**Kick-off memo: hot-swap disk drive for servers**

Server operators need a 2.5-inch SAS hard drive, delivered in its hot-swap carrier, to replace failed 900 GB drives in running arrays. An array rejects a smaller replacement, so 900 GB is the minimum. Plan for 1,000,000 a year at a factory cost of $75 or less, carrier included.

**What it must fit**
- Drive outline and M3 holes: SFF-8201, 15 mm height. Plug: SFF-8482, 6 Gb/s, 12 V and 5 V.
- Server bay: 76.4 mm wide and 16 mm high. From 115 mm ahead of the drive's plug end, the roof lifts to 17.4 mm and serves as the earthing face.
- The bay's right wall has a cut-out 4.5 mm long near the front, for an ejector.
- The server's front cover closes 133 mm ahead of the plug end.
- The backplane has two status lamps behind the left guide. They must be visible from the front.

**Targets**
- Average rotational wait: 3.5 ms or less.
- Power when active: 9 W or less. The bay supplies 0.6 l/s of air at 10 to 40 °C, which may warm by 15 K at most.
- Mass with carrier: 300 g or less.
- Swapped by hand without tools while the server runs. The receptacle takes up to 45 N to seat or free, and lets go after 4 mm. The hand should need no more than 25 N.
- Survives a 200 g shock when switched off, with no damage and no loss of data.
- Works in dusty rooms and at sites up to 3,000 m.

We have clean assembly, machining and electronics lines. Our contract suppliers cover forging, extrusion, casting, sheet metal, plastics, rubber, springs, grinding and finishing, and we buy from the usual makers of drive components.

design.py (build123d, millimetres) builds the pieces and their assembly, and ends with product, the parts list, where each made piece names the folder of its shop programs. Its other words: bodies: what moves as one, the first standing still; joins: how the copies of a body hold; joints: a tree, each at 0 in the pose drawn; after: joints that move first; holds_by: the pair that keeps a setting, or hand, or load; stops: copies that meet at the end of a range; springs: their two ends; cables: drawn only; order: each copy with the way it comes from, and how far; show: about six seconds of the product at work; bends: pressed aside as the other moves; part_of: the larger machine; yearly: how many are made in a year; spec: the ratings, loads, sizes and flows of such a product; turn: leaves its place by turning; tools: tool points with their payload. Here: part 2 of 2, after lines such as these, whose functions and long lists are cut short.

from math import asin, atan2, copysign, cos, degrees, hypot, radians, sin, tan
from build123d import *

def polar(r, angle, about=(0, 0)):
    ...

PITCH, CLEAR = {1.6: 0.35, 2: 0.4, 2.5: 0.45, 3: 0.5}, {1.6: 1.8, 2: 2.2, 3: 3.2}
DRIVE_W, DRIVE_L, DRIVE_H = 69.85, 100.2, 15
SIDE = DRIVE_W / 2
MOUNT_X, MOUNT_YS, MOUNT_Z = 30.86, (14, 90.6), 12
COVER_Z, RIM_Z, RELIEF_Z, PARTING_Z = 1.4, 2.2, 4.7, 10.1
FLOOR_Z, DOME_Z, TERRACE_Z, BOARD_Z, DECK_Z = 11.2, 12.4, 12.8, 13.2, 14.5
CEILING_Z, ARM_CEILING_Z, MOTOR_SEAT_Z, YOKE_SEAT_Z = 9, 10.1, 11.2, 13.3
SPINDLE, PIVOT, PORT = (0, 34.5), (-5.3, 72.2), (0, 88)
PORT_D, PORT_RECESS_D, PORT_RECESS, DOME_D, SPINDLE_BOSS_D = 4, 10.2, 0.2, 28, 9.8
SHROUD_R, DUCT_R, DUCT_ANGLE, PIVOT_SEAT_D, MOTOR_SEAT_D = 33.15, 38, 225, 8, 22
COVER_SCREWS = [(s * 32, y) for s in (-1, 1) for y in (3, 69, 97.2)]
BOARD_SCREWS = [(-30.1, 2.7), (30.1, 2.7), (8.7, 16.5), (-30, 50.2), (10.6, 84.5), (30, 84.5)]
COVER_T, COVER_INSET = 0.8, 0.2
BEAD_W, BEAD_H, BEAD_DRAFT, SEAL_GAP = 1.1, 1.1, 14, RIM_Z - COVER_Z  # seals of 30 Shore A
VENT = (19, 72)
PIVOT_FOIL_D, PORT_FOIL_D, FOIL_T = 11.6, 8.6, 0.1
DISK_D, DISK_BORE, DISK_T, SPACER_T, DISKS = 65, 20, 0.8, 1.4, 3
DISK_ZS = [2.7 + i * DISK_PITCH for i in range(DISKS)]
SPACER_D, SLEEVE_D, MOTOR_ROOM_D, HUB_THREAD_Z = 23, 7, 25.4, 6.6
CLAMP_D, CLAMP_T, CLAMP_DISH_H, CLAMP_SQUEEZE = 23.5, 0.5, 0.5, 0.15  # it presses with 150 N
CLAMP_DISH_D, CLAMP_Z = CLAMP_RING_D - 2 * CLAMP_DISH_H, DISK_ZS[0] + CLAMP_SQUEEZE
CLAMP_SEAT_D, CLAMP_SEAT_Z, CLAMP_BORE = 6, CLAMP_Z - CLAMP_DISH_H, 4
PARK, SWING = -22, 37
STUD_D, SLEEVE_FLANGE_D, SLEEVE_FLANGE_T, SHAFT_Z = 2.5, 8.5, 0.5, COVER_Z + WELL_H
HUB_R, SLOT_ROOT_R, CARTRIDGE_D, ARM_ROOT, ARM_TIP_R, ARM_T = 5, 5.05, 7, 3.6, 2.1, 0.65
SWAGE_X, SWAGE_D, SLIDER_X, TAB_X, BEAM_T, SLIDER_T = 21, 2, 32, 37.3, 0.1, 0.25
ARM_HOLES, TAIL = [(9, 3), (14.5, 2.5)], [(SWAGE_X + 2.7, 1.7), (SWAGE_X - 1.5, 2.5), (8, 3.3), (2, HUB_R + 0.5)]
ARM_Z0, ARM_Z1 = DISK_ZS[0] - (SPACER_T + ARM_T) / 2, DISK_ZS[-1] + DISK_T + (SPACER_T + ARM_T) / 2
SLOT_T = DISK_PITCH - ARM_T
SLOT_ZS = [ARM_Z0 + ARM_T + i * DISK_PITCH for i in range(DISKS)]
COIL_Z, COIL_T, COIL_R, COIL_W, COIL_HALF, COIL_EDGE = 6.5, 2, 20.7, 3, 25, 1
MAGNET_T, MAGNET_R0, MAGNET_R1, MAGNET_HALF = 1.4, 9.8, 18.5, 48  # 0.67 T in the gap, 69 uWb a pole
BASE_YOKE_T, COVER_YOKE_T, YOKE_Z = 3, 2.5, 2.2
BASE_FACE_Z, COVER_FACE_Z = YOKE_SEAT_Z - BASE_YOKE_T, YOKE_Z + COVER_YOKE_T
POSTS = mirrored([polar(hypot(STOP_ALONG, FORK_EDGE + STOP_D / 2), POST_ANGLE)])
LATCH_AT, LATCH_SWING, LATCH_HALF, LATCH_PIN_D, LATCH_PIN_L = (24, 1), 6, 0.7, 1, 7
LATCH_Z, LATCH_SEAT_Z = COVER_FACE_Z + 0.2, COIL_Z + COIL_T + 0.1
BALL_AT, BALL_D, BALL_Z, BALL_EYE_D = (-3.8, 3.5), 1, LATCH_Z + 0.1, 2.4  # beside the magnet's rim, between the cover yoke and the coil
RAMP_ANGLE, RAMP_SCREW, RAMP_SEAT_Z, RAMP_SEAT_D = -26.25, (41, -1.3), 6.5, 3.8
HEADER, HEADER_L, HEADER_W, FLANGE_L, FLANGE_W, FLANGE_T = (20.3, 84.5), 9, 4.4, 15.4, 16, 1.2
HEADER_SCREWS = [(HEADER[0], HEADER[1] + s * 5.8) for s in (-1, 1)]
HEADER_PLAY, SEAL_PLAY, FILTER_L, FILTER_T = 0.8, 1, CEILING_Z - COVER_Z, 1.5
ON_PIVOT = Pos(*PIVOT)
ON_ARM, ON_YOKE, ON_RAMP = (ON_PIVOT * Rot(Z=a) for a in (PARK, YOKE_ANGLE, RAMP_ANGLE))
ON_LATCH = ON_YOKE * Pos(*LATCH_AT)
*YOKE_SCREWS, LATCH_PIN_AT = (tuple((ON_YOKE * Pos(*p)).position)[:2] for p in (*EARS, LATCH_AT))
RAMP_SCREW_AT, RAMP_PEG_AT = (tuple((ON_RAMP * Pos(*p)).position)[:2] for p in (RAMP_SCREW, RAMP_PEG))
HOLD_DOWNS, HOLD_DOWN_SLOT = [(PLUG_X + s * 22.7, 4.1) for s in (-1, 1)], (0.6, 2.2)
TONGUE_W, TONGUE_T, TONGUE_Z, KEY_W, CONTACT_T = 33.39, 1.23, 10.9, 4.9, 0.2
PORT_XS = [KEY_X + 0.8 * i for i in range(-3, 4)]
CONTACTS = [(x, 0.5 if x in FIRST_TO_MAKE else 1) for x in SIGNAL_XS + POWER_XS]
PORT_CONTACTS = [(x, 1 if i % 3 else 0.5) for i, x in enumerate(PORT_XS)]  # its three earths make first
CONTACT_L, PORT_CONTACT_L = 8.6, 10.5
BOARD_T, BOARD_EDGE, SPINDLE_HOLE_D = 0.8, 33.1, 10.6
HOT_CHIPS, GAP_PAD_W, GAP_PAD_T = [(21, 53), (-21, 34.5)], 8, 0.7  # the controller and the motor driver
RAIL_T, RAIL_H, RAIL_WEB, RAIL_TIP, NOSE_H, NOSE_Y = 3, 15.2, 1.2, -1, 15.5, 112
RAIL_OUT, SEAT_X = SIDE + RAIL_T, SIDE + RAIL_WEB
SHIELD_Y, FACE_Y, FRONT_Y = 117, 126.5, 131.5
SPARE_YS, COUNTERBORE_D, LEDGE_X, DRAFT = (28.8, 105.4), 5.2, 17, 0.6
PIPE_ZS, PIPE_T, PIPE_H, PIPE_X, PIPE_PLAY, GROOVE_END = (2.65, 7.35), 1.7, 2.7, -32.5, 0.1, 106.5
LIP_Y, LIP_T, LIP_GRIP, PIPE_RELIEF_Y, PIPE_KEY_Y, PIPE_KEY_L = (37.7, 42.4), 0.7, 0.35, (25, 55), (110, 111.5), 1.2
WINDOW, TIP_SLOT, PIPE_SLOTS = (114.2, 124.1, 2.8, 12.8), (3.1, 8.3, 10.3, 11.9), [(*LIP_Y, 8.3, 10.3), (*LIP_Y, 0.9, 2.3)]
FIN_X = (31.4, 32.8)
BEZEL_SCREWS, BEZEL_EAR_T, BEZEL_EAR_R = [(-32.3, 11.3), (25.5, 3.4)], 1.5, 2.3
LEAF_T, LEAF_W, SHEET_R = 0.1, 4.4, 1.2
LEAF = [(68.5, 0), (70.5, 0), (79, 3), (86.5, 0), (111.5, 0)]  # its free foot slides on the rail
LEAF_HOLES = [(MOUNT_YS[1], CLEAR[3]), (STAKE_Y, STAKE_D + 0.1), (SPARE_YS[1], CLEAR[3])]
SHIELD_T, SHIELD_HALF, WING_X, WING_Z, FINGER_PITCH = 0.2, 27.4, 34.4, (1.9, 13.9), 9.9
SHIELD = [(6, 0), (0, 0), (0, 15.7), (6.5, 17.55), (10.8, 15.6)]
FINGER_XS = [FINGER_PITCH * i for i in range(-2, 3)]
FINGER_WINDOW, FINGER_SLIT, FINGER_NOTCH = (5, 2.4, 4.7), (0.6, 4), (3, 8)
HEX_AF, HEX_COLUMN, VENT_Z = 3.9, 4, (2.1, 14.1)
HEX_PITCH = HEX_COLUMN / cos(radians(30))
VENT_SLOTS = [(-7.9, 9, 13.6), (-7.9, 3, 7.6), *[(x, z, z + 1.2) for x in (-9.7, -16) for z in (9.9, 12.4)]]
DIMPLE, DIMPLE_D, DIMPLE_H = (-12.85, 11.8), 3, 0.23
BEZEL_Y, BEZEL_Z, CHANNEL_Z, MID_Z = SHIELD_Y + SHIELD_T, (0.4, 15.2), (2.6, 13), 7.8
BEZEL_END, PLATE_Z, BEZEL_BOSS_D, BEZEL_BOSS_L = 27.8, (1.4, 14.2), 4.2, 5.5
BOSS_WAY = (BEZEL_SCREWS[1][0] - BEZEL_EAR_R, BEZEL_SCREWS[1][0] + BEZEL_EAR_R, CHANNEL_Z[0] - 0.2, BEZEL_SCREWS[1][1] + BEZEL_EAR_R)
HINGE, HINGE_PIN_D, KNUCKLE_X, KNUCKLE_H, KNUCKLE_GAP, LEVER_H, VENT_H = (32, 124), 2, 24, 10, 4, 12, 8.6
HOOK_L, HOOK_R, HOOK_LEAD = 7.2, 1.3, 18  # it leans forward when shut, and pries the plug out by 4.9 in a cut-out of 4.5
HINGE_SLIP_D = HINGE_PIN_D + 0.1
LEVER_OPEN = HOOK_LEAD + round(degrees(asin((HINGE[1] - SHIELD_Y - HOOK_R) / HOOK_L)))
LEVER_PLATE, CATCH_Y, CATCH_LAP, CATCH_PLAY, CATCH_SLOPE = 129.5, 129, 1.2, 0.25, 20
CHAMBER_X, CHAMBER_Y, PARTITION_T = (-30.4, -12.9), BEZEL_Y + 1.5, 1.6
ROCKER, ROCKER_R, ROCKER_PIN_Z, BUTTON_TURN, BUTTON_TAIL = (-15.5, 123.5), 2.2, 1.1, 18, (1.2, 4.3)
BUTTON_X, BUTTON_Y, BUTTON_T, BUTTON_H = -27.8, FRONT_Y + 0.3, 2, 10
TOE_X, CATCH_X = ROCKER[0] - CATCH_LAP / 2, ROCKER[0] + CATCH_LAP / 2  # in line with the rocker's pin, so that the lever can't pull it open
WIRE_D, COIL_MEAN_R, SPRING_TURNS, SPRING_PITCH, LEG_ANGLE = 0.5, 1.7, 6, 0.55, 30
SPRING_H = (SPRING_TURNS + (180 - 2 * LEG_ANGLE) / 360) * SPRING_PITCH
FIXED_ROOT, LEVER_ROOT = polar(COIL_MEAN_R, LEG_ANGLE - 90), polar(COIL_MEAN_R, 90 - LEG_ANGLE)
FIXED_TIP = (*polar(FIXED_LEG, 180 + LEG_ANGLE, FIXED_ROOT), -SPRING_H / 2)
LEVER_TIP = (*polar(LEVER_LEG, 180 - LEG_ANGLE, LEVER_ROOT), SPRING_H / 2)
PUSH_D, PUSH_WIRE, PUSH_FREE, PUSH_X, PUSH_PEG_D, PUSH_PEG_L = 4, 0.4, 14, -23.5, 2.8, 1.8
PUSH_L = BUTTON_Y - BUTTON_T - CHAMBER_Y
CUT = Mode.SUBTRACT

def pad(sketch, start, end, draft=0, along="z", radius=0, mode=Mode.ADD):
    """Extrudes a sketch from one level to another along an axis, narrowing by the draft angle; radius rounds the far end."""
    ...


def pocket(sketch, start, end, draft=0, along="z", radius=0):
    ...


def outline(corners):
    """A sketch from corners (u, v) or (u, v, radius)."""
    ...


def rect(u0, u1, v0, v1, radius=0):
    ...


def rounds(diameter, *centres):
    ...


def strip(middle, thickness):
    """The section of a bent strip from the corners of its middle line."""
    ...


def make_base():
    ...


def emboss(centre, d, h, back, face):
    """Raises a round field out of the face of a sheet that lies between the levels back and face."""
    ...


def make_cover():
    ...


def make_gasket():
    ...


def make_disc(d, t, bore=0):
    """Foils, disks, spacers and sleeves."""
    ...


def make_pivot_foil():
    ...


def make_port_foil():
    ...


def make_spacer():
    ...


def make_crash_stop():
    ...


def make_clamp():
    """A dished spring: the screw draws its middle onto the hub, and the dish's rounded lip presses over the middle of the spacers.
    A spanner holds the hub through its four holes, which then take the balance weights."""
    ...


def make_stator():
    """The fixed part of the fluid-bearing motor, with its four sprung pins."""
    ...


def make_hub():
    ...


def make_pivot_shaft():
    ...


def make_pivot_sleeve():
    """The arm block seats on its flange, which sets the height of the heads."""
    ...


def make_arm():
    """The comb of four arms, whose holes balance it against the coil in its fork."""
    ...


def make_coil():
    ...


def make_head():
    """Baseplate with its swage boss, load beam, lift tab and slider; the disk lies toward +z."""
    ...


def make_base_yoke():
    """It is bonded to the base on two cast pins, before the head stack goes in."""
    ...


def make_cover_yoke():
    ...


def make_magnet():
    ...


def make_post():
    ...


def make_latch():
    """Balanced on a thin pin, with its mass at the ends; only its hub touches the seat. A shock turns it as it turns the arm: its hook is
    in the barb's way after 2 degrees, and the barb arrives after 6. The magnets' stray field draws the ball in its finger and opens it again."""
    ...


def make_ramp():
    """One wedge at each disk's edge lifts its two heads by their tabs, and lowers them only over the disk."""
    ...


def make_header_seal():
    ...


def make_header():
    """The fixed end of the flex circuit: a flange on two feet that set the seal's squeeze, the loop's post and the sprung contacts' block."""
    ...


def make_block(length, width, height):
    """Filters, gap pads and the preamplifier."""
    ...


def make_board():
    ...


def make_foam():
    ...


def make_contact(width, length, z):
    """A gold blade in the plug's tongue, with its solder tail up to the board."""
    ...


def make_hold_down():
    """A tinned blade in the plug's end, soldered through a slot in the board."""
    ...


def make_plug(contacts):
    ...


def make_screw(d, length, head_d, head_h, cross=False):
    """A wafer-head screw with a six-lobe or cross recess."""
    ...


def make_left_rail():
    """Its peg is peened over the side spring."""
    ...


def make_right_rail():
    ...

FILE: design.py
def make_light_pipe():
    x = -SIDE - 0.05 - PIPE_T / 2
    middle = [(x, RAIL_TIP - 0.2), (x, DRIVE_L + 0.3), (PIPE_X, 110), (PIPE_X, FRONT_Y - 0.1)]
    with BuildPart() as pipe:
        pad(outline([(u - PIPE_T / 2, v) for u, v in middle] + [(u + PIPE_T / 2, v) for u, v in reversed(middle)]), -PIPE_H / 2, PIPE_H / 2)
        # A lug against the shield, a key in the rail, and a notch for the lip on either edge
        pad(rect(PIPE_X, PIPE_X + 2.2, SHIELD_Y - 1.35, SHIELD_Y - 0.05), -PIPE_H / 2, PIPE_H / 2)
        pad(rect(-SIDE - PIPE_KEY_L, PIPE_X, *PIPE_KEY_Y), -PIPE_H / 2, PIPE_H / 2)
        for s in (-1, 1):
            pocket(rect(-SIDE - LIP_T - 0.05, -SIDE, LIP_Y[0] - 0.3, LIP_Y[1] + 0.3), s * PIPE_H / 2, s * (PIPE_H / 2 - LIP_GRIP - 0.05))
    return pipe.part


def make_side_spring():
    with BuildPart() as leaf:
        pad(strip([(-rise - LEAF_T / 2, y) for y, rise in LEAF], LEAF_T), -LEAF_W / 2, LEAF_W / 2)
        for y, d in LEAF_HOLES:
            pocket(rounds(d, (y, 0)), 0, -LEAF_T, along="x")
    return leaf.part

def vents():
    """The honeycomb, cut off at the rim of its field."""
    with BuildSketch() as sketch:
        for column in range(-1, 5):
            with Locations(*[(HEX_COLUMN * column, MID_Z + (row - column % 2 / 2) * HEX_PITCH) for row in range(-1, 2 + column % 2)]):
                RegularPolygon(HEX_AF / 2, 6, major_radius=False)
        add(rect(-10, LEDGE_X, *VENT_Z), mode=Mode.INTERSECT)
    return sketch.sketch


WING = [(WING_X, 6), (WING_X, WING_Z[1]), (-WING_X, WING_Z[1]), (-WING_X, 9.3), (PIPE_X + 1.2, 9.3), (PIPE_X + 1.2, WING_Z[0]),
        (SHIELD_HALF, WING_Z[0]), (SHIELD_HALF, 6)]
ON_FINGER = Plane((0, SHIELD_Y + SHIELD_T / 2, SHIELD[2][1] + SHIELD_T / 2), (1, 0, 0),
                  (0, SHIELD[2][1] - SHIELD[3][1], SHIELD[3][0])).location


def make_shield():
    # The wings lie in the plane of the vents
    with BuildPart() as cuts:
        for x in FINGER_XS:
            pad(rect(x - FINGER_WINDOW[0] / 2, x + FINGER_WINDOW[0] / 2, *FINGER_WINDOW[1:], 0.3), -1, 1)
            pad(rect(x - FINGER_NOTCH[0] / 2, x + FINGER_NOTCH[0] / 2, FINGER_NOTCH[1], 15), -5, 1)
        for x in FINGER_XS[1:]:
            pad(rect(x - (FINGER_PITCH + FINGER_SLIT[0]) / 2, x - (FINGER_PITCH - FINGER_SLIT[0]) / 2, FINGER_SLIT[1], 15), -5, 1)
    with BuildPart() as dimple:
        pad(rounds(DIMPLE_D + 2, DIMPLE), 0, SHIELD_T)
        emboss(DIMPLE, DIMPLE_D, DIMPLE_H, 0, SHIELD_T)
    with BuildPart() as shield:
        pad(strip([(SHIELD_Y + SHIELD_T / 2 + y, z + SHIELD_T / 2) for y, z in SHIELD], SHIELD_T), -SHIELD_HALF, SHIELD_HALF, along="x")
        pad(outline(WING), SHIELD_Y, BEZEL_Y, along="y")
        add(ON_FINGER * cuts.part, mode=CUT)
        for holes in (vents(), rounds(CLEAR[2], *BEZEL_SCREWS), rounds(DIMPLE_D + 1.5, DIMPLE),
                      *[rect(x - 0.5, x + 0.5, z0 - 0.5, z1 + 0.5, 0.49) for x, z0, z1 in VENT_SLOTS]):
            pocket(holes, SHIELD_Y, BEZEL_Y, along="y")
        add(Plane.XZ.offset(-BEZEL_Y).location * dimple.part)
    return shield.part

def make_bezel():
    (z0, z1), (c0, c1), (x0, x1) = BEZEL_Z, CHANNEL_Z, CHAMBER_X
    with BuildPart() as bezel:
        pad(rect(0.05 - SIDE, BEZEL_END, z0, z1), FACE_Y, BEZEL_Y, DRAFT, "y")
        chamfer(bezel.edges().filter_by(Axis.X).group_by(Axis.Y)[0], 0.8)
        pad(outline([(-RAIL_OUT, z0 + 1), (-SIDE, z0), (BEZEL_END, z0), (BEZEL_END, z1), (-RAIL_OUT, z1, 1)]), FACE_Y, FRONT_Y, 1.5, "y")
        pocket(rect(-40, -30, FACE_Y, 135) - rect(-RAIL_OUT, 0, 120, FRONT_Y, 2.5), 0, NOSE_H)
        pad(rect(BEZEL_END - 1, HINGE[0] + 3.3, PLATE_Z[0] + 0.1, PLATE_Z[1] - 0.1), FACE_Y, BEZEL_Y, DRAFT, "y")
        pad(rect(BEZEL_Y + 0.1, WINDOW[1] - 0.05, WINDOW[2] + 0.05, WINDOW[3] - 0.05), 0.3 - SIDE, -SIDE - 1.7, along="x")
        pocket(rounds(2.4, (121.5, 6.6), (121.5, 10.6)), -SIDE - 1.7, 0.3 - SIDE, along="x")
        pad(outline([(121, z1 - 0.2), (127.6, z1 - 0.2), (127.6, 15.6), (FACE_Y, 17.1), (124.5, 16.8)]), -FIN_X[1], -FIN_X[0], along="x")

        # The lever's channel, the button's chamber and the pipes' ways
        pocket(rect(x1 + PARTITION_T, 40, c0 - 0.1, c1 + 0.1), BEZEL_Y, FACE_Y, DRAFT, "y")
        pocket(rect(TOE_X - 0.4, 40, MID_Z - LEVER_H / 2 - 0.2, MID_Z + LEVER_H / 2 + 0.2), FRONT_Y, FACE_Y, DRAFT, "y")
        pocket(rect(x0, x1, c0 - 0.1, c1 + 0.1), FRONT_Y, CHAMBER_Y, DRAFT, "y")
        rest = ROCKER[0] - BUTTON_TAIL[0]
        pad(rect(rest - 1.5, rest, c0 - 0.5, c1 + 0.5), CHAMBER_Y, ROCKER[1] - ROCKER_R - 0.7, along="y")
        pad(rounds(PUSH_PEG_D, (PUSH_X, MID_Z)), CHAMBER_Y, CHAMBER_Y + PUSH_PEG_L, 5, "y")
        for z in PIPE_ZS:
            pocket(rect(PIPE_X - PIPE_T / 2 - 0.2, PIPE_X + PIPE_T / 2 + 0.2, z - PIPE_H / 2 - 0.2, z + PIPE_H / 2 + 0.2), BEZEL_Y, FRONT_Y, DRAFT, "y")
        pad(rounds(BEZEL_BOSS_D, BEZEL_SCREWS[1]), BEZEL_Y + BEZEL_BOSS_L, BEZEL_Y, DRAFT, "y")
        pocket(rect(*BOSS_WAY), FACE_Y, BEZEL_Y + BEZEL_BOSS_L, DRAFT, "y")
        pocket(rounds(1.7, *BEZEL_SCREWS), BEZEL_Y, BEZEL_Y + BEZEL_BOSS_L, along="y")
        pocket(rounds(HINGE_SLIP_D, HINGE), 0, NOSE_H)
        pocket(rounds(HINGE_PIN_D, ROCKER), ROCKER_PIN_Z, NOSE_H)
    return bezel.part


def make_button():
    """A rocker: pressing its pad in draws its catch off the lever's toe. Its tail stops it both ways."""
    (x, y), (half, tail), back = ROCKER, BUTTON_TAIL, BUTTON_Y - BUTTON_T
    neck, nose = TOE_X - 0.3, CATCH_Y + 0.2
    with BuildSketch() as plan:
        add(outline([(BUTTON_X, back, 0.5), (neck - 2.2, back, 1), (neck - 2.2, y + 1), (neck, y - 0.5), (neck, CATCH_Y), (CATCH_X, CATCH_Y),
                     (CATCH_X, nose), (CATCH_X - (BUTTON_Y - nose) * tan(radians(CATCH_SLOPE)), BUTTON_Y, 0.5), (BUTTON_X, BUTTON_Y, 1)]))
        add([rounds(2 * ROCKER_R, ROCKER), rect(x - half, x + half, y - tail, y)])
    with BuildPart() as button:
        for s in (-1, 1):
            pad(plan.sketch, MID_Z, MID_Z + s * BUTTON_H / 2, DRAFT)
            pocket(rounds(HINGE_PIN_D + 0.25, ROCKER), MID_Z + s * BUTTON_H / 2, MID_Z, DRAFT)
        pad(rounds(PUSH_PEG_D, (PUSH_X, MID_Z)), back + 0.1, back - PUSH_PEG_L, 5, "y")
    return button.part


LEVER_VENTS = [(-12.8 + 9.1 * i, -4.9 + 9.1 * i) for i in range(4)]  # more open than the shield behind them
LEVER_TROUGHS = [(LEVER_VENTS[0][0] - 0.4, LEVER_VENTS[-1][1] + 0.4, VENT_H + 0.2), (21, 45, KNUCKLE_GAP)]


def lever_cores():
    """What the die's slide leaves open: the trough, the gap between the knuckles and the vents."""
    with BuildPart() as cores:
        for x0, x1, h in LEVER_TROUGHS:
            pad(rect(x0, x1, MID_Z - h / 2 - 0.3, MID_Z + h / 2 + 0.3, 0.8), SHIELD_Y + 2, LEVER_PLATE, 1.8, "y")
        for x0, x1 in LEVER_VENTS:
            pad(rect(x0, x1, MID_Z - VENT_H / 2, MID_Z + VENT_H / 2, 0.8), LEVER_PLATE, FRONT_Y, 3, "y")
    return cores.part


def make_lever():
    """Right open, all of it lies within the rail's outer face."""
    (hx, hy), toe = HINGE, CATCH_Y - CATCH_PLAY
    with BuildSketch() as plan:
        add(outline([(TOE_X, toe - 0.3), (TOE_X + (toe - 0.3 - FACE_Y) * tan(radians(CATCH_SLOPE)), FACE_Y), (hx - 6, FACE_Y + 0.4, 2), (hx - 2, hy - 1),
                     (hx + 2.8, hy + 1.5), (hx - 3.5, FRONT_Y, 2), (CATCH_X + 0.3, FRONT_Y, 0.6), (CATCH_X + 0.3, toe), (TOE_X, toe)]))
        add(rounds(6.8, HINGE))
        with Locations(polar(HOOK_L / 2, HOOK_LEAD, HINGE)):
            SlotCenterToCenter(HOOK_L, 2 * HOOK_R, rotation=HOOK_LEAD)
    with BuildPart() as lever:
        for s in (-1, 1):
            pad(plan.sketch, MID_Z, MID_Z + s * LEVER_H / 2, 1.3)
            pocket(rect(KNUCKLE_X, 45, SHIELD_Y, FRONT_Y + 1), MID_Z + s * LEVER_H / 2, MID_Z + s * KNUCKLE_H / 2, 10)
            pocket(rounds(HINGE_PIN_D + 0.25, HINGE), MID_Z + s * KNUCKLE_H / 2, MID_Z, 1.5)
        add(lever_cores(), mode=CUT)
    return lever.part


def make_lever_spring():
    with BuildPart() as spring:
        Cylinder(COIL_MEAN_R + WIRE_D / 2, SPRING_H + WIRE_D)
        Cylinder(COIL_MEAN_R - WIRE_D / 2, SPRING_H + WIRE_D, mode=CUT)
        for root, tip in ((FIXED_ROOT, FIXED_TIP), (LEVER_ROOT, LEVER_TIP)):
            way = Vector(*root, tip[2]) - Vector(tip)
            with BuildSketch(Plane(tip, z_dir=way)):
                Circle(WIRE_D / 2 - 0.005)
            extrude(amount=way.length)
    return spring.part


def make_button_spring():
    return make_disc(PUSH_D, PUSH_L, PUSH_D - 2 * PUSH_WIRE)


def make_pin(d, length, knurl):
    with BuildPart() as pin:
        pad(rounds(d), 0, length)
        chamfer(pin.edges().filter_by(GeomType.CIRCLE), d / 10)
        pad(rounds(d + 0.04), length - 0.2 - knurl, length - 0.2)
    return pin.part


def make_ball():
    with BuildPart() as ball:
        Sphere(BALL_D / 2)
    return ball.part


FROM_COVER = Rot(X=180)
ON_SPRING = Pos(*HINGE, MID_Z)
HEADS = [ON_ARM * place for z in SLOT_ZS for place in (Pos(Z=z), Pos(Z=z + SLOT_T) * FROM_COVER)]

if __name__ == "__main__":
    contact = make_contact(0.84, CONTACT_L, TONGUE_Z + TONGUE_T - CONTACT_T + 0.04)
    port_contact = make_contact(0.5, PORT_CONTACT_L, TONGUE_Z - 0.04)
    contacts, port_contacts = [Pos(*p) * contact for p in CONTACTS], [Pos(*p) * port_contact for p in PORT_CONTACTS]
    hold_downs = [Pos(*p, BOARD_Z - 2) * make_hold_down() for p in HOLD_DOWNS]
    m16, m2, m3 = make_screw(1.6, 3, 3.6, 0.5), make_screw(2, 4, 3.8, 0.5), make_screw(3, 4, 4.6, 0.8, True)
    m2_long, head, magnet, post, stop = make_screw(2, 6, 3.8, 0.5), make_head(), make_magnet(), make_post(), make_crash_stop()
    m16_long, forming, gap_pad = make_screw(1.6, 4, 3.6, 0.5), make_screw(2, 6, 3.8, 0.6, True), make_block(GAP_PAD_W, GAP_PAD_W, GAP_PAD_T)
    disk, spacer, pipe = make_disc(DISK_D, DISK_T, DISK_BORE), make_spacer(), make_light_pipe()
    seats = [Pos(-SEAT_X - (LEAF_T if y > 50 else 0), y, MOUNT_Z) * Rot(Y=-90) for y in MOUNT_YS]
    seats += [Pos(SEAT_X, y, MOUNT_Z) * Rot(Y=90) for y in MOUNT_YS]
    assembly = Compound(children=[
        Pos() * make_base(),  # Base-1
        Pos(Z=COVER_Z) * make_cover(),  # Cover-1
        Pos(Z=COVER_Z) * make_gasket(),  # Gasket-1
        *[Pos(*p, (SHAFT_Z if p == PIVOT else COVER_Z) - COVER_T) * FROM_COVER * m2 for p in (*COVER_SCREWS, PIVOT)],  # Cover screw
        Pos(*PIVOT, COVER_Z - COVER_T - FOIL_T) * make_port_foil(),  # Screw foil-1
        Pos(*PIVOT, TERRACE_Z) * make_pivot_foil(),  # Pivot foil-1
        Pos(*PORT, DECK_Z - PORT_RECESS) * make_port_foil(),  # Port foil-1
        Pos(*VENT, COVER_Z) * make_block(9, 7, 2.2),  # Breather filter-1
        Pos(*polar(36.1, DUCT_ANGLE, SPINDLE), CEILING_Z - FILTER_L) * Rot(Z=DUCT_ANGLE) * make_block(3.3, FILTER_T, FILTER_L),  # Air filter-1
        Pos() * make_stator(),  # Motor stator-1
        Pos(*SPINDLE) * make_hub(),  # Motor hub-1
        *[Pos(*SPINDLE, z) * disk for z in DISK_ZS],  # Disk
        *[Pos(*SPINDLE, z + DISK_T) * spacer for z in DISK_ZS[:-1]],  # Spacer
        Pos(*SPINDLE, CLAMP_Z) * make_clamp(),  # Disk clamp-1
        Pos(*SPINDLE, CLAMP_SEAT_Z - CLAMP_T) * FROM_COVER * make_screw(2, 4, CLAMP_SEAT_D, 0.5),  # Clamp screw-1
        ON_PIVOT * make_pivot_shaft(),  # Pivot shaft-1
        ON_PIVOT * make_pivot_sleeve(),  # Pivot sleeve-1
        ON_ARM * make_arm(),  # Arm block-1
        ON_ARM * Pos(Z=COIL_Z) * make_coil(),  # Voice coil-1
        ON_ARM * Pos(0, HUB_R + 0.4, ARM_Z0 + 0.3) * make_block(4, 0.8, ARM_Z1 - ARM_Z0 - 0.6),  # Preamplifier-1
        *[place * head for place in HEADS],  # Head
        ON_YOKE * Pos(Z=BASE_FACE_Z) * make_base_yoke(),  # Base yoke-1
        ON_YOKE * Pos(Z=YOKE_Z) * make_cover_yoke(),  # Cover yoke-1
        *[ON_YOKE * Pos(Z=z) * magnet for z in (BASE_FACE_Z - MAGNET_T, COVER_FACE_Z)],  # Magnet
        *[ON_YOKE * Pos(*p, COVER_FACE_Z) * post for p in POSTS],  # Yoke post
        *[ON_YOKE * Pos(*p, COVER_FACE_Z + 0.1) * stop for p in POSTS],  # Crash stop
        *[Pos(*p, YOKE_Z) * FROM_COVER * m2_long for p in YOKE_SCREWS],  # Yoke screw
        ON_LATCH * Pos(Z=LATCH_Z) * make_pin(LATCH_PIN_D, LATCH_PIN_L, 2),  # Latch pin-1
        ON_LATCH * make_latch(),  # Arm latch-1
        ON_LATCH * Pos(*BALL_AT, BALL_Z + BALL_D / 2) * make_ball(),  # Latch ball-1
        ON_RAMP * make_ramp(),  # Ramp-1
        Pos(*RAMP_SCREW_AT, RAMP_SEAT_Z - 1) * FROM_COVER * m16,  # Ramp screw-1
        Pos(Z=CEILING_Z - SEAL_GAP) * make_header_seal(),  # Header seal-1
        Pos() * make_header(),  # Flex header-1
        *[Pos(*p, CEILING_Z - SEAL_GAP - FLANGE_T) * FROM_COVER * m16_long for p in HEADER_SCREWS],  # Header screw
        Pos(Z=FLOOR_Z) * make_foam(),  # Foam sheet-1
        *[Pos(*p, FLOOR_Z) * gap_pad for p in HOT_CHIPS],  # Thermal pad
        Pos(Z=BOARD_Z) * make_board(),  # Board-1
        *[Pos(*p, BOARD_Z + BOARD_T) * m16 for p in BOARD_SCREWS],  # Board screw
        Pos() * make_plug(contacts + port_contacts + hold_downs),  # SAS plug-1
        *contacts,  # Plug contact
        *port_contacts,  # Port contact
        *hold_downs,  # Plug hold-down
        Pos() * make_left_rail(),  # Left rail-1
        Pos() * make_right_rail(),  # Right rail-1
        *[seat * m3 for seat in seats],  # Drive screw
        Pos(-SEAT_X, 0, MOUNT_Z) * make_side_spring(),  # Side spring-1
        *[Pos(Z=z) * pipe for z in PIPE_ZS],  # Light pipe
        Pos() * make_shield(),  # EMI shield-1
        Pos() * make_bezel(),  # Bezel-1
        *[Pos(x, SHIELD_Y - BEZEL_EAR_T, z) * Rot(X=90) * forming for x, z in BEZEL_SCREWS],  # Bezel screw
        Pos() * make_button(),  # Button-1
        Pos(PUSH_X, CHAMBER_Y, MID_Z) * Rot(X=-90) * make_button_spring(),  # Button spring-1
        Pos(*ROCKER, ROCKER_PIN_Z) * make_pin(HINGE_PIN_D, 14, 1.6),  # Button pin-1
        Pos() * make_lever(),  # Lever-1
        ON_SPRING * make_lever_spring(),  # Lever spring-1
        Pos(*HINGE, 0.4) * make_pin(HINGE_PIN_D, 15, 1),  # Lever pin-1
    ])


def copies(name, count):
    return [f"{name}-{i + 1}" for i in range(count)]


def at(place, *point):
    return [round(v, 3) for v in (place * Pos(*point)).position]


def put(names, way, travel=20):
    return {"put": names.split(", ") if isinstance(names, str) else names, "from": way, "travel": travel}


def made(folder, material, finish, **more):
    return {"folder": folder, "material": material, "finish": finish, **more}


def bought(name, material, finish, grams, **more):
    return {"bought": name, "material": material, "finish": finish, "grams": grams, **more}


def thread(d, z0, z1, male=True, pitch=None):
    return [{"male": male, "d": d, "pitch": pitch or PITCH[d], "from": [0, 0, z0], "to": [0, 0, z1]}]


def screw(d, length, drive="six-lobe"):
    return bought(f"wafer-head screw M{d} x {length}, {drive}", "stainless steel 304", "stainless steel", round(0.02 * d * d + 0.006 * d * d * length, 2),
                  threads=thread(d, 0, -length))


def pin(d, length):
    return bought(f"hardened pin {d} x {length}, knurled at one end", "stainless steel 420", "stainless steel", round(0.006 * d * d * length, 2))


UP, DOWN, LEFT, RIGHT, REAR, FRONT = [0, 0, 1], [0, 0, -1], [-1, 0, 0], [1, 0, 0], [0, -1, 0], [0, 1, 0]
MOTOR, CARTRIDGE = "fluid-bearing spindle motor, four sprung contacts, 12 V 3 W, 10000 rpm", "flanged pivot cartridge 7 x 7 with M2.5 stud, two preloaded ball bearings"
FLEX, PLUG = "flex circuit with 6-channel preamplifier 5 V 0.5 W and sealed 20-way header", "SAS plug SFF-8482, 29 contacts, two pegs and two hold-downs"
PLUG_PARTS = ["SAS plug-1", *copies("Plug contact", len(CONTACTS)), *copies("Port contact", len(PORT_XS)), *copies("Plug hold-down", 2)]
GREY, BLACK = "#c9c9c7 paint", "#2a2a2c plastic"

product = {
    "name": "2.5-inch SAS hard drive in a hot-swap carrier",

    "yearly": 1000000,
    "part_of": "server",
    "pieces": {
        "Base": made("base", "aluminium A380", "#2b2b2e paint"),
        "Cover": made("cover", "stainless steel 304", "stainless steel"),
        "Gasket": made("gasket", "rubber EPDM", "#2a1c14 rubber"),
        "Pivot foil": made("pivot_foil", "PET", "#eeeef2 plastic"),  # the foils are aluminium on adhesive PET
        "Port foil": made("port_foil", "PET", "#eeeef2 plastic"),
        "Screw foil": made("port_foil", "PET", "#eeeef2 plastic"),
        "Spacer": made("spacer", "stainless steel 430", "stainless steel"),  # it grows with heat much as the glass does
        "Disk clamp": made("disk_clamp", "stainless spring steel 301", "stainless steel", flexible=True),
        "Arm block": made("arm_block", "aluminium A380", "aluminium"),
        "Base yoke": made("base_yoke", "steel DC01", "nickel"),
        "Cover yoke": made("cover_yoke", "steel DC01", "nickel"),
        "Yoke post": made("yoke_post", "stainless steel 430", "stainless steel"),  # magnetic, so the posts return flux too
        "Crash stop": made("crash_stop", "rubber FKM", "black rubber"),
        "Arm latch": made("arm_latch", "acetal (POM)", BLACK),
        "Ramp": made("ramp", "acetal (POM)", "white plastic"),
        "Header seal": made("header_seal", "rubber EPDM", "black rubber"),
        "Foam sheet": made("foam_sheet", "foam", "black foam"),
        "Board": made("board", "FR4", "#6f9fbd plastic"),
        "Left rail": made("left_rail", "zinc", GREY, set=True),
        "Right rail": made("right_rail", "zinc", GREY),
        "Side spring": made("side_spring", "stainless spring steel 301", "stainless steel", flexible=True),
        "Light pipe": made("light_pipe", "PC", "clear"),
        "EMI shield": made("emi_shield", "stainless spring steel 301", "stainless steel"),
        "Bezel": made("bezel", "PC-ABS V0", BLACK),
        "Button": made("button", "PC-ABS V0", BLACK),
        "Button spring": made("button_spring", "spring steel", "steel"),
        "Lever": made("lever", "zinc", "nickel"),
        "Lever spring": made("lever_spring", "stainless spring steel 301", "stainless steel"),
        "Motor stator": bought(MOTOR, "stainless steel 304", "stainless steel", 9),
        "Motor hub": bought(MOTOR, "stainless steel 304", "stainless steel", 12, threads=thread(2, CLAMP_SEAT_Z - CLAMP_T + 0.1, HUB_THREAD_Z, False)),
        "Disk": bought("magnetic disk 65 x 20 x 0.8, 300 GB", "glass", "chrome", 6),
        "Pivot shaft": bought(CARTRIDGE, "stainless steel 304", "stainless steel", 1.2,
                              threads=thread(STUD_D, ARM_CEILING_Z, TERRACE_Z - 0.1) + thread(2, SHAFT_Z, SHAFT_Z + 4.5, False)),
        "Pivot sleeve": bought(CARTRIDGE, "stainless steel 304", "stainless steel", 1.2),
        "Voice coil": bought("bonded voice coil of copper-clad aluminium, 150 turns, 8 ohm 2 W", "aluminium 6061-T6", "copper", 0.71),
        "Magnet": bought("two-pole NdFeB sector magnet N48, nickel-plated", "neodymium", "nickel", 2.2),
        "Head": bought("head gimbal assembly, 20 mN", "stainless steel 304", "stainless steel", 0.04, flexible=True),
        "Preamplifier": bought(FLEX, "polyimide", "#c07a20 plastic", 0.03),
        "Flex header": bought(FLEX, "PPS-GF40", BLACK, 1),
        "Breather filter": bought("adhesive carbon breather filter 9 x 7", "felt", "white felt", 0.1),
        "Air filter": bought("recirculation filter pad", "felt", "white felt", 0.02),
        "Thermal pad": bought("soft silicone gap pad 8 x 8 x 0.7, 3 W/mK", "silicone", "grey rubber", 0.13),
        "SAS plug": bought(PLUG, "PPS-GF40", BLACK, 1),
        "Plug contact": bought(PLUG, "phosphor bronze", "gold", 0.015),
        "Port contact": bought(PLUG, "phosphor bronze", "gold", 0.01),
        "Plug hold-down": bought(PLUG, "brass C260", "tin", 0.02),
        "Cover screw": screw(2, 4), "Clamp screw": screw(2, 4, "six-lobe, head 6"), "Yoke screw": screw(2, 6),
        "Ramp screw": screw(1.6, 3), "Header screw": screw(1.6, 4), "Board screw": screw(1.6, 3),
        "Drive screw": screw(3, 4, "cross recess, with locking patch"),
        "Bezel screw": bought("thread-forming wafer-head screw 2 x 6, cross recess", "stainless steel 304", "stainless steel", 0.2,
                              threads=thread(2, 0, -6, pitch=-0.6)),
        "Latch ball": {"bought": "BALL 1"},
        "Latch pin": pin(LATCH_PIN_D, LATCH_PIN_L), "Button pin": pin(HINGE_PIN_D, 14), "Lever pin": pin(HINGE_PIN_D, 15),
    },
    "bodies": {
        "frame": ["Base-1"],
        "disks": ["Motor hub-1", *copies("Disk", DISKS), *copies("Spacer", DISKS - 1), "Disk clamp-1", "Clamp screw-1"],
        "arm": ["Arm block-1", "Pivot sleeve-1", "Voice coil-1", "Preamplifier-1", *copies("Head", 2 * DISKS)],
        "latch": ["Arm latch-1", "Latch ball-1"],
        "lever": ["Lever-1"],
        "button": ["Button-1"],
    },
    "joins": [
        *[[name, "Base-1", "glue"] for name in ("Motor stator-1", "Base yoke-1", "Pivot foil-1", "Port foil-1", "Foam sheet-1", "Air filter-1",
                                                *copies("Thermal pad", 2))],
        ["Screw foil-1", "Cover-1", "glue"],
        ["Gasket-1", "Cover-1", "glue"], ["Header seal-1", "Flex header-1", "glue"], ["Breather filter-1", "Cover-1", "glue"],
        ["Pivot sleeve-1", "Arm block-1", "glue"], ["Voice coil-1", "Arm block-1", "glue"], ["Preamplifier-1", "Arm block-1", "glue"],
        *[[name, "Arm block-1", "crimp"] for name in copies("Head", 2 * DISKS)],  # swaged by a ball driven through their bosses
        ["Magnet-1", "Base yoke-1", "glue"], ["Magnet-2", "Cover yoke-1", "glue"], ["Latch ball-1", "Arm latch-1", "press"],
        *[[name, "Board-1", "solder"] for name in PLUG_PARTS[1:]],
        *[[name, "Cover yoke-1", "press"] for name in copies("Yoke post", 2)], ["Latch pin-1", "Base-1", "press"],
        ["Lever pin-1", "Right rail-1", "press"], ["Button pin-1", "Bezel-1", "press"], ["Left rail-1", "Side spring-1", "stake"],
        *[[name, "Left rail-1", "snap"] for name in copies("Light pipe", 2)],
    ],
    "joints": [
        {"name": "spindle", "type": "hinge", "on": "frame", "moves": "disks", "at": [*SPINDLE, CEILING_Z], "axis": DOWN},
        {"name": "seek", "type": "hinge", "on": "frame", "moves": "arm", "at": [*PIVOT, COIL_Z], "axis": DOWN, "range": [0, SWING],
         "holds_by": ["Head-1", "Ramp-1"]},
        {"name": "shock", "type": "hinge", "on": "frame", "moves": "latch", "at": at(ON_LATCH, 0, 0, COIL_Z), "axis": DOWN,
         "range": [0, LATCH_SWING], "holds_by": "load"},  # a shock shuts it, and the magnets' stray field holds it open
        {"name": "release", "type": "hinge", "on": "frame", "moves": "button", "at": [*ROCKER, MID_Z], "axis": UP, "range": [0, BUTTON_TURN]},
        {"name": "eject", "type": "hinge", "on": "frame", "moves": "lever", "at": [*HINGE, MID_Z], "axis": DOWN, "range": [0, LEVER_OPEN],
         "after": {"release": BUTTON_TURN}, "holds_by": ["Button-1", "Lever-1"]},
    ],
    "stops": [
        {"joint": "seek", "at": 0, "between": ["Arm block-1", "Crash stop-1"]},
        {"joint": "seek", "at": SWING, "between": ["Arm block-1", "Crash stop-2"]},
        {"joint": "shock", "at": 0, "between": ["Arm latch-1", "Base-1"]},
        {"joint": "shock", "at": LATCH_SWING, "between": ["Arm latch-1", "Base-1"]},
        {"joint": "release", "at": 0, "between": ["Button-1", "Bezel-1"]},
        {"joint": "release", "at": BUTTON_TURN, "between": ["Button-1", "Bezel-1"]},
        {"joint": "eject", "at": 0, "between": ["Lever-1", "Bezel-1"]},
        {"joint": "eject", "at": LEVER_OPEN, "between": ["Lever-1", "Right rail-1"]},
    ],
    "springs": [
        {"copy": "Button spring-1", "from": ["frame", [PUSH_X, CHAMBER_Y, MID_Z]], "to": ["button", [PUSH_X, CHAMBER_Y + PUSH_L, MID_Z]]},
        {"copy": "Lever spring-1", "from": ["frame", at(ON_SPRING, *FIXED_TIP)], "to": ["lever", at(ON_SPRING, *LEVER_TIP)]},
    ],
    "bends": [[name, "Ramp-1"] for name in copies("Head", 2 * DISKS)],
    "cables": [
        {"d": 0.8, "finish": "#c07a20 plastic", "through": [["arm", at(ON_ARM, 2, HUB_R + 0.5, z), at(Rot(Z=PARK), 1, 0.3, 0)],
                                                            ["frame", [HEADER[0] - 7, HEADER[1] - 5, z], FRONT]]} for z in (4.9, 5.7, 6.5)
    ] + [
        {"d": 0.3, "finish": "#c07a20 plastic", "through": [["arm", at(ON_ARM, x, y, z), at(Rot(Z=PARK), -1, 0.1, 0)] for x, y in TAIL]}
        for slot in SLOT_ZS for z in (slot + BEAM_T, slot + SLOT_T - BEAM_T)
    ] + [  # the coil's two leads
        {"d": 0.3, "finish": "copper", "through": [["arm", at(ON_ARM, -6.6, 2.2, COIL_Z), DOWN], ["arm", at(ON_ARM, -6, 3.8, z), at(Rot(Z=PARK), 1, 1, 0)],
                                                   ["arm", at(ON_ARM, -2, HUB_R + 0.5, z), at(Rot(Z=PARK), 1, 0, 0)]]} for z in (5.3, 6)
    ],
    "order": [
        put("Base-1", UP),
        put("Motor stator-1, Motor hub-1", DOWN),
        put("Disk-3", DOWN), put("Spacer-2", DOWN), put("Disk-2", DOWN), put("Spacer-1", DOWN), put("Disk-1", DOWN),
        put("Disk clamp-1", DOWN), put("Clamp screw-1", DOWN),
        {"group": "base magnet", "steps": [put("Base yoke-1", UP), put("Magnet-1", DOWN)]}, put("@base magnet", DOWN),
        put("Latch pin-1, Ramp-1", DOWN), put("Ramp screw-1", DOWN),
        {"group": "head stack", "steps": [
            put("Arm block-1", UP), put("Pivot sleeve-1, Pivot shaft-1", UP), put("Voice coil-1", UP), put("Preamplifier-1", UP),
            *[{"put": [name], "path": [[0, 0, -0.35 if i % 2 else 0.35], at(Rot(Z=PARK), 20, 0, 0)]} for i, name in enumerate(copies("Head", 2 * DISKS))]]},
        {**put("@head stack", DOWN), "turn": {"at": [*PIVOT, 0], "axis": UP, "angle": 11}},
        {"group": "arm latch", "steps": [put("Arm latch-1", UP), put("Latch ball-1", UP)]}, put("@arm latch", DOWN),
        {"group": "cover magnet", "steps": [put("Cover yoke-1", UP), put("Magnet-2, Yoke post-1, Yoke post-2", UP), put(copies("Crash stop", 2), UP)]},
        put("@cover magnet", DOWN),
        put(copies("Yoke screw", 2), DOWN),
        {"group": "header", "steps": [put("Flex header-1", UP), put("Header seal-1", UP)]}, put("@header", DOWN),
        put(copies("Header screw", 2), DOWN), put("Air filter-1", DOWN),
        {"group": "lid", "steps": [put("Cover-1", UP), put("Gasket-1, Breather filter-1", UP)]}, put("@lid", DOWN),
        put(copies("Cover screw", 7), DOWN), put("Screw foil-1", DOWN),
        put("Pivot foil-1, Port foil-1, Foam sheet-1, Thermal pad-1, Thermal pad-2", UP),
        {"group": "electronics", "steps": [put("Board-1", UP), put(PLUG_PARTS, DOWN)]}, put("@electronics", UP),
        put(copies("Board screw", 6), UP),
        {"group": "carrier", "steps": [
            put("Bezel-1", UP), put("Button spring-1", FRONT), put("Button-1", FRONT), put("Button pin-1", UP),
            put("EMI shield-1", REAR), put(copies("Light pipe", 2), REAR),
            put("Left rail-1", LEFT, 30), put("Side spring-1", LEFT), put("Bezel screw-1", REAR),
            {"group": "handle", "steps": [put("Lever-1", UP), put("Lever spring-1", REAR)]},
            {"put": ["@handle"], "path": [[CATCH_LAP + 0.2, 0, 0], [0, 20, 0]]},
            put("Right rail-1", RIGHT, 30), put("Lever pin-1", UP), put("Bezel screw-2", REAR)]},
        put("@carrier", UP, 25),
        put(copies("Drive screw", 4)[:2], LEFT), put(copies("Drive screw", 4)[2:], RIGHT),
    ],
    "show": [
        {"move": {"spindle": 720, "seek": SWING}, "seconds": 1}, {"move": {"spindle": 1440, "seek": 0}, "seconds": 1},
        {"move": {"release": BUTTON_TURN}, "seconds": 0.6}, {"move": {"eject": LEVER_OPEN}, "seconds": 1.4},
        {"move": {"eject": 0}, "seconds": 1.4}, {"move": {"release": 0}, "seconds": 0.6},
    ],
    "spec": {
        "mates": [["Base-1", "drive 2.5"]],
        "swap": {"pull": FRONT, "grip": "Lever-1", "release": "release", "tools": False},
        "air": {"in": FRONT, "watts": 8, "rise": 15},
        "volts": 12, "watts": 8, "grams": 273,  # 0.5 W of it come from the plug's 5 V
        "loads": [{"joint": "eject", "newtons": 25}],
    },
}
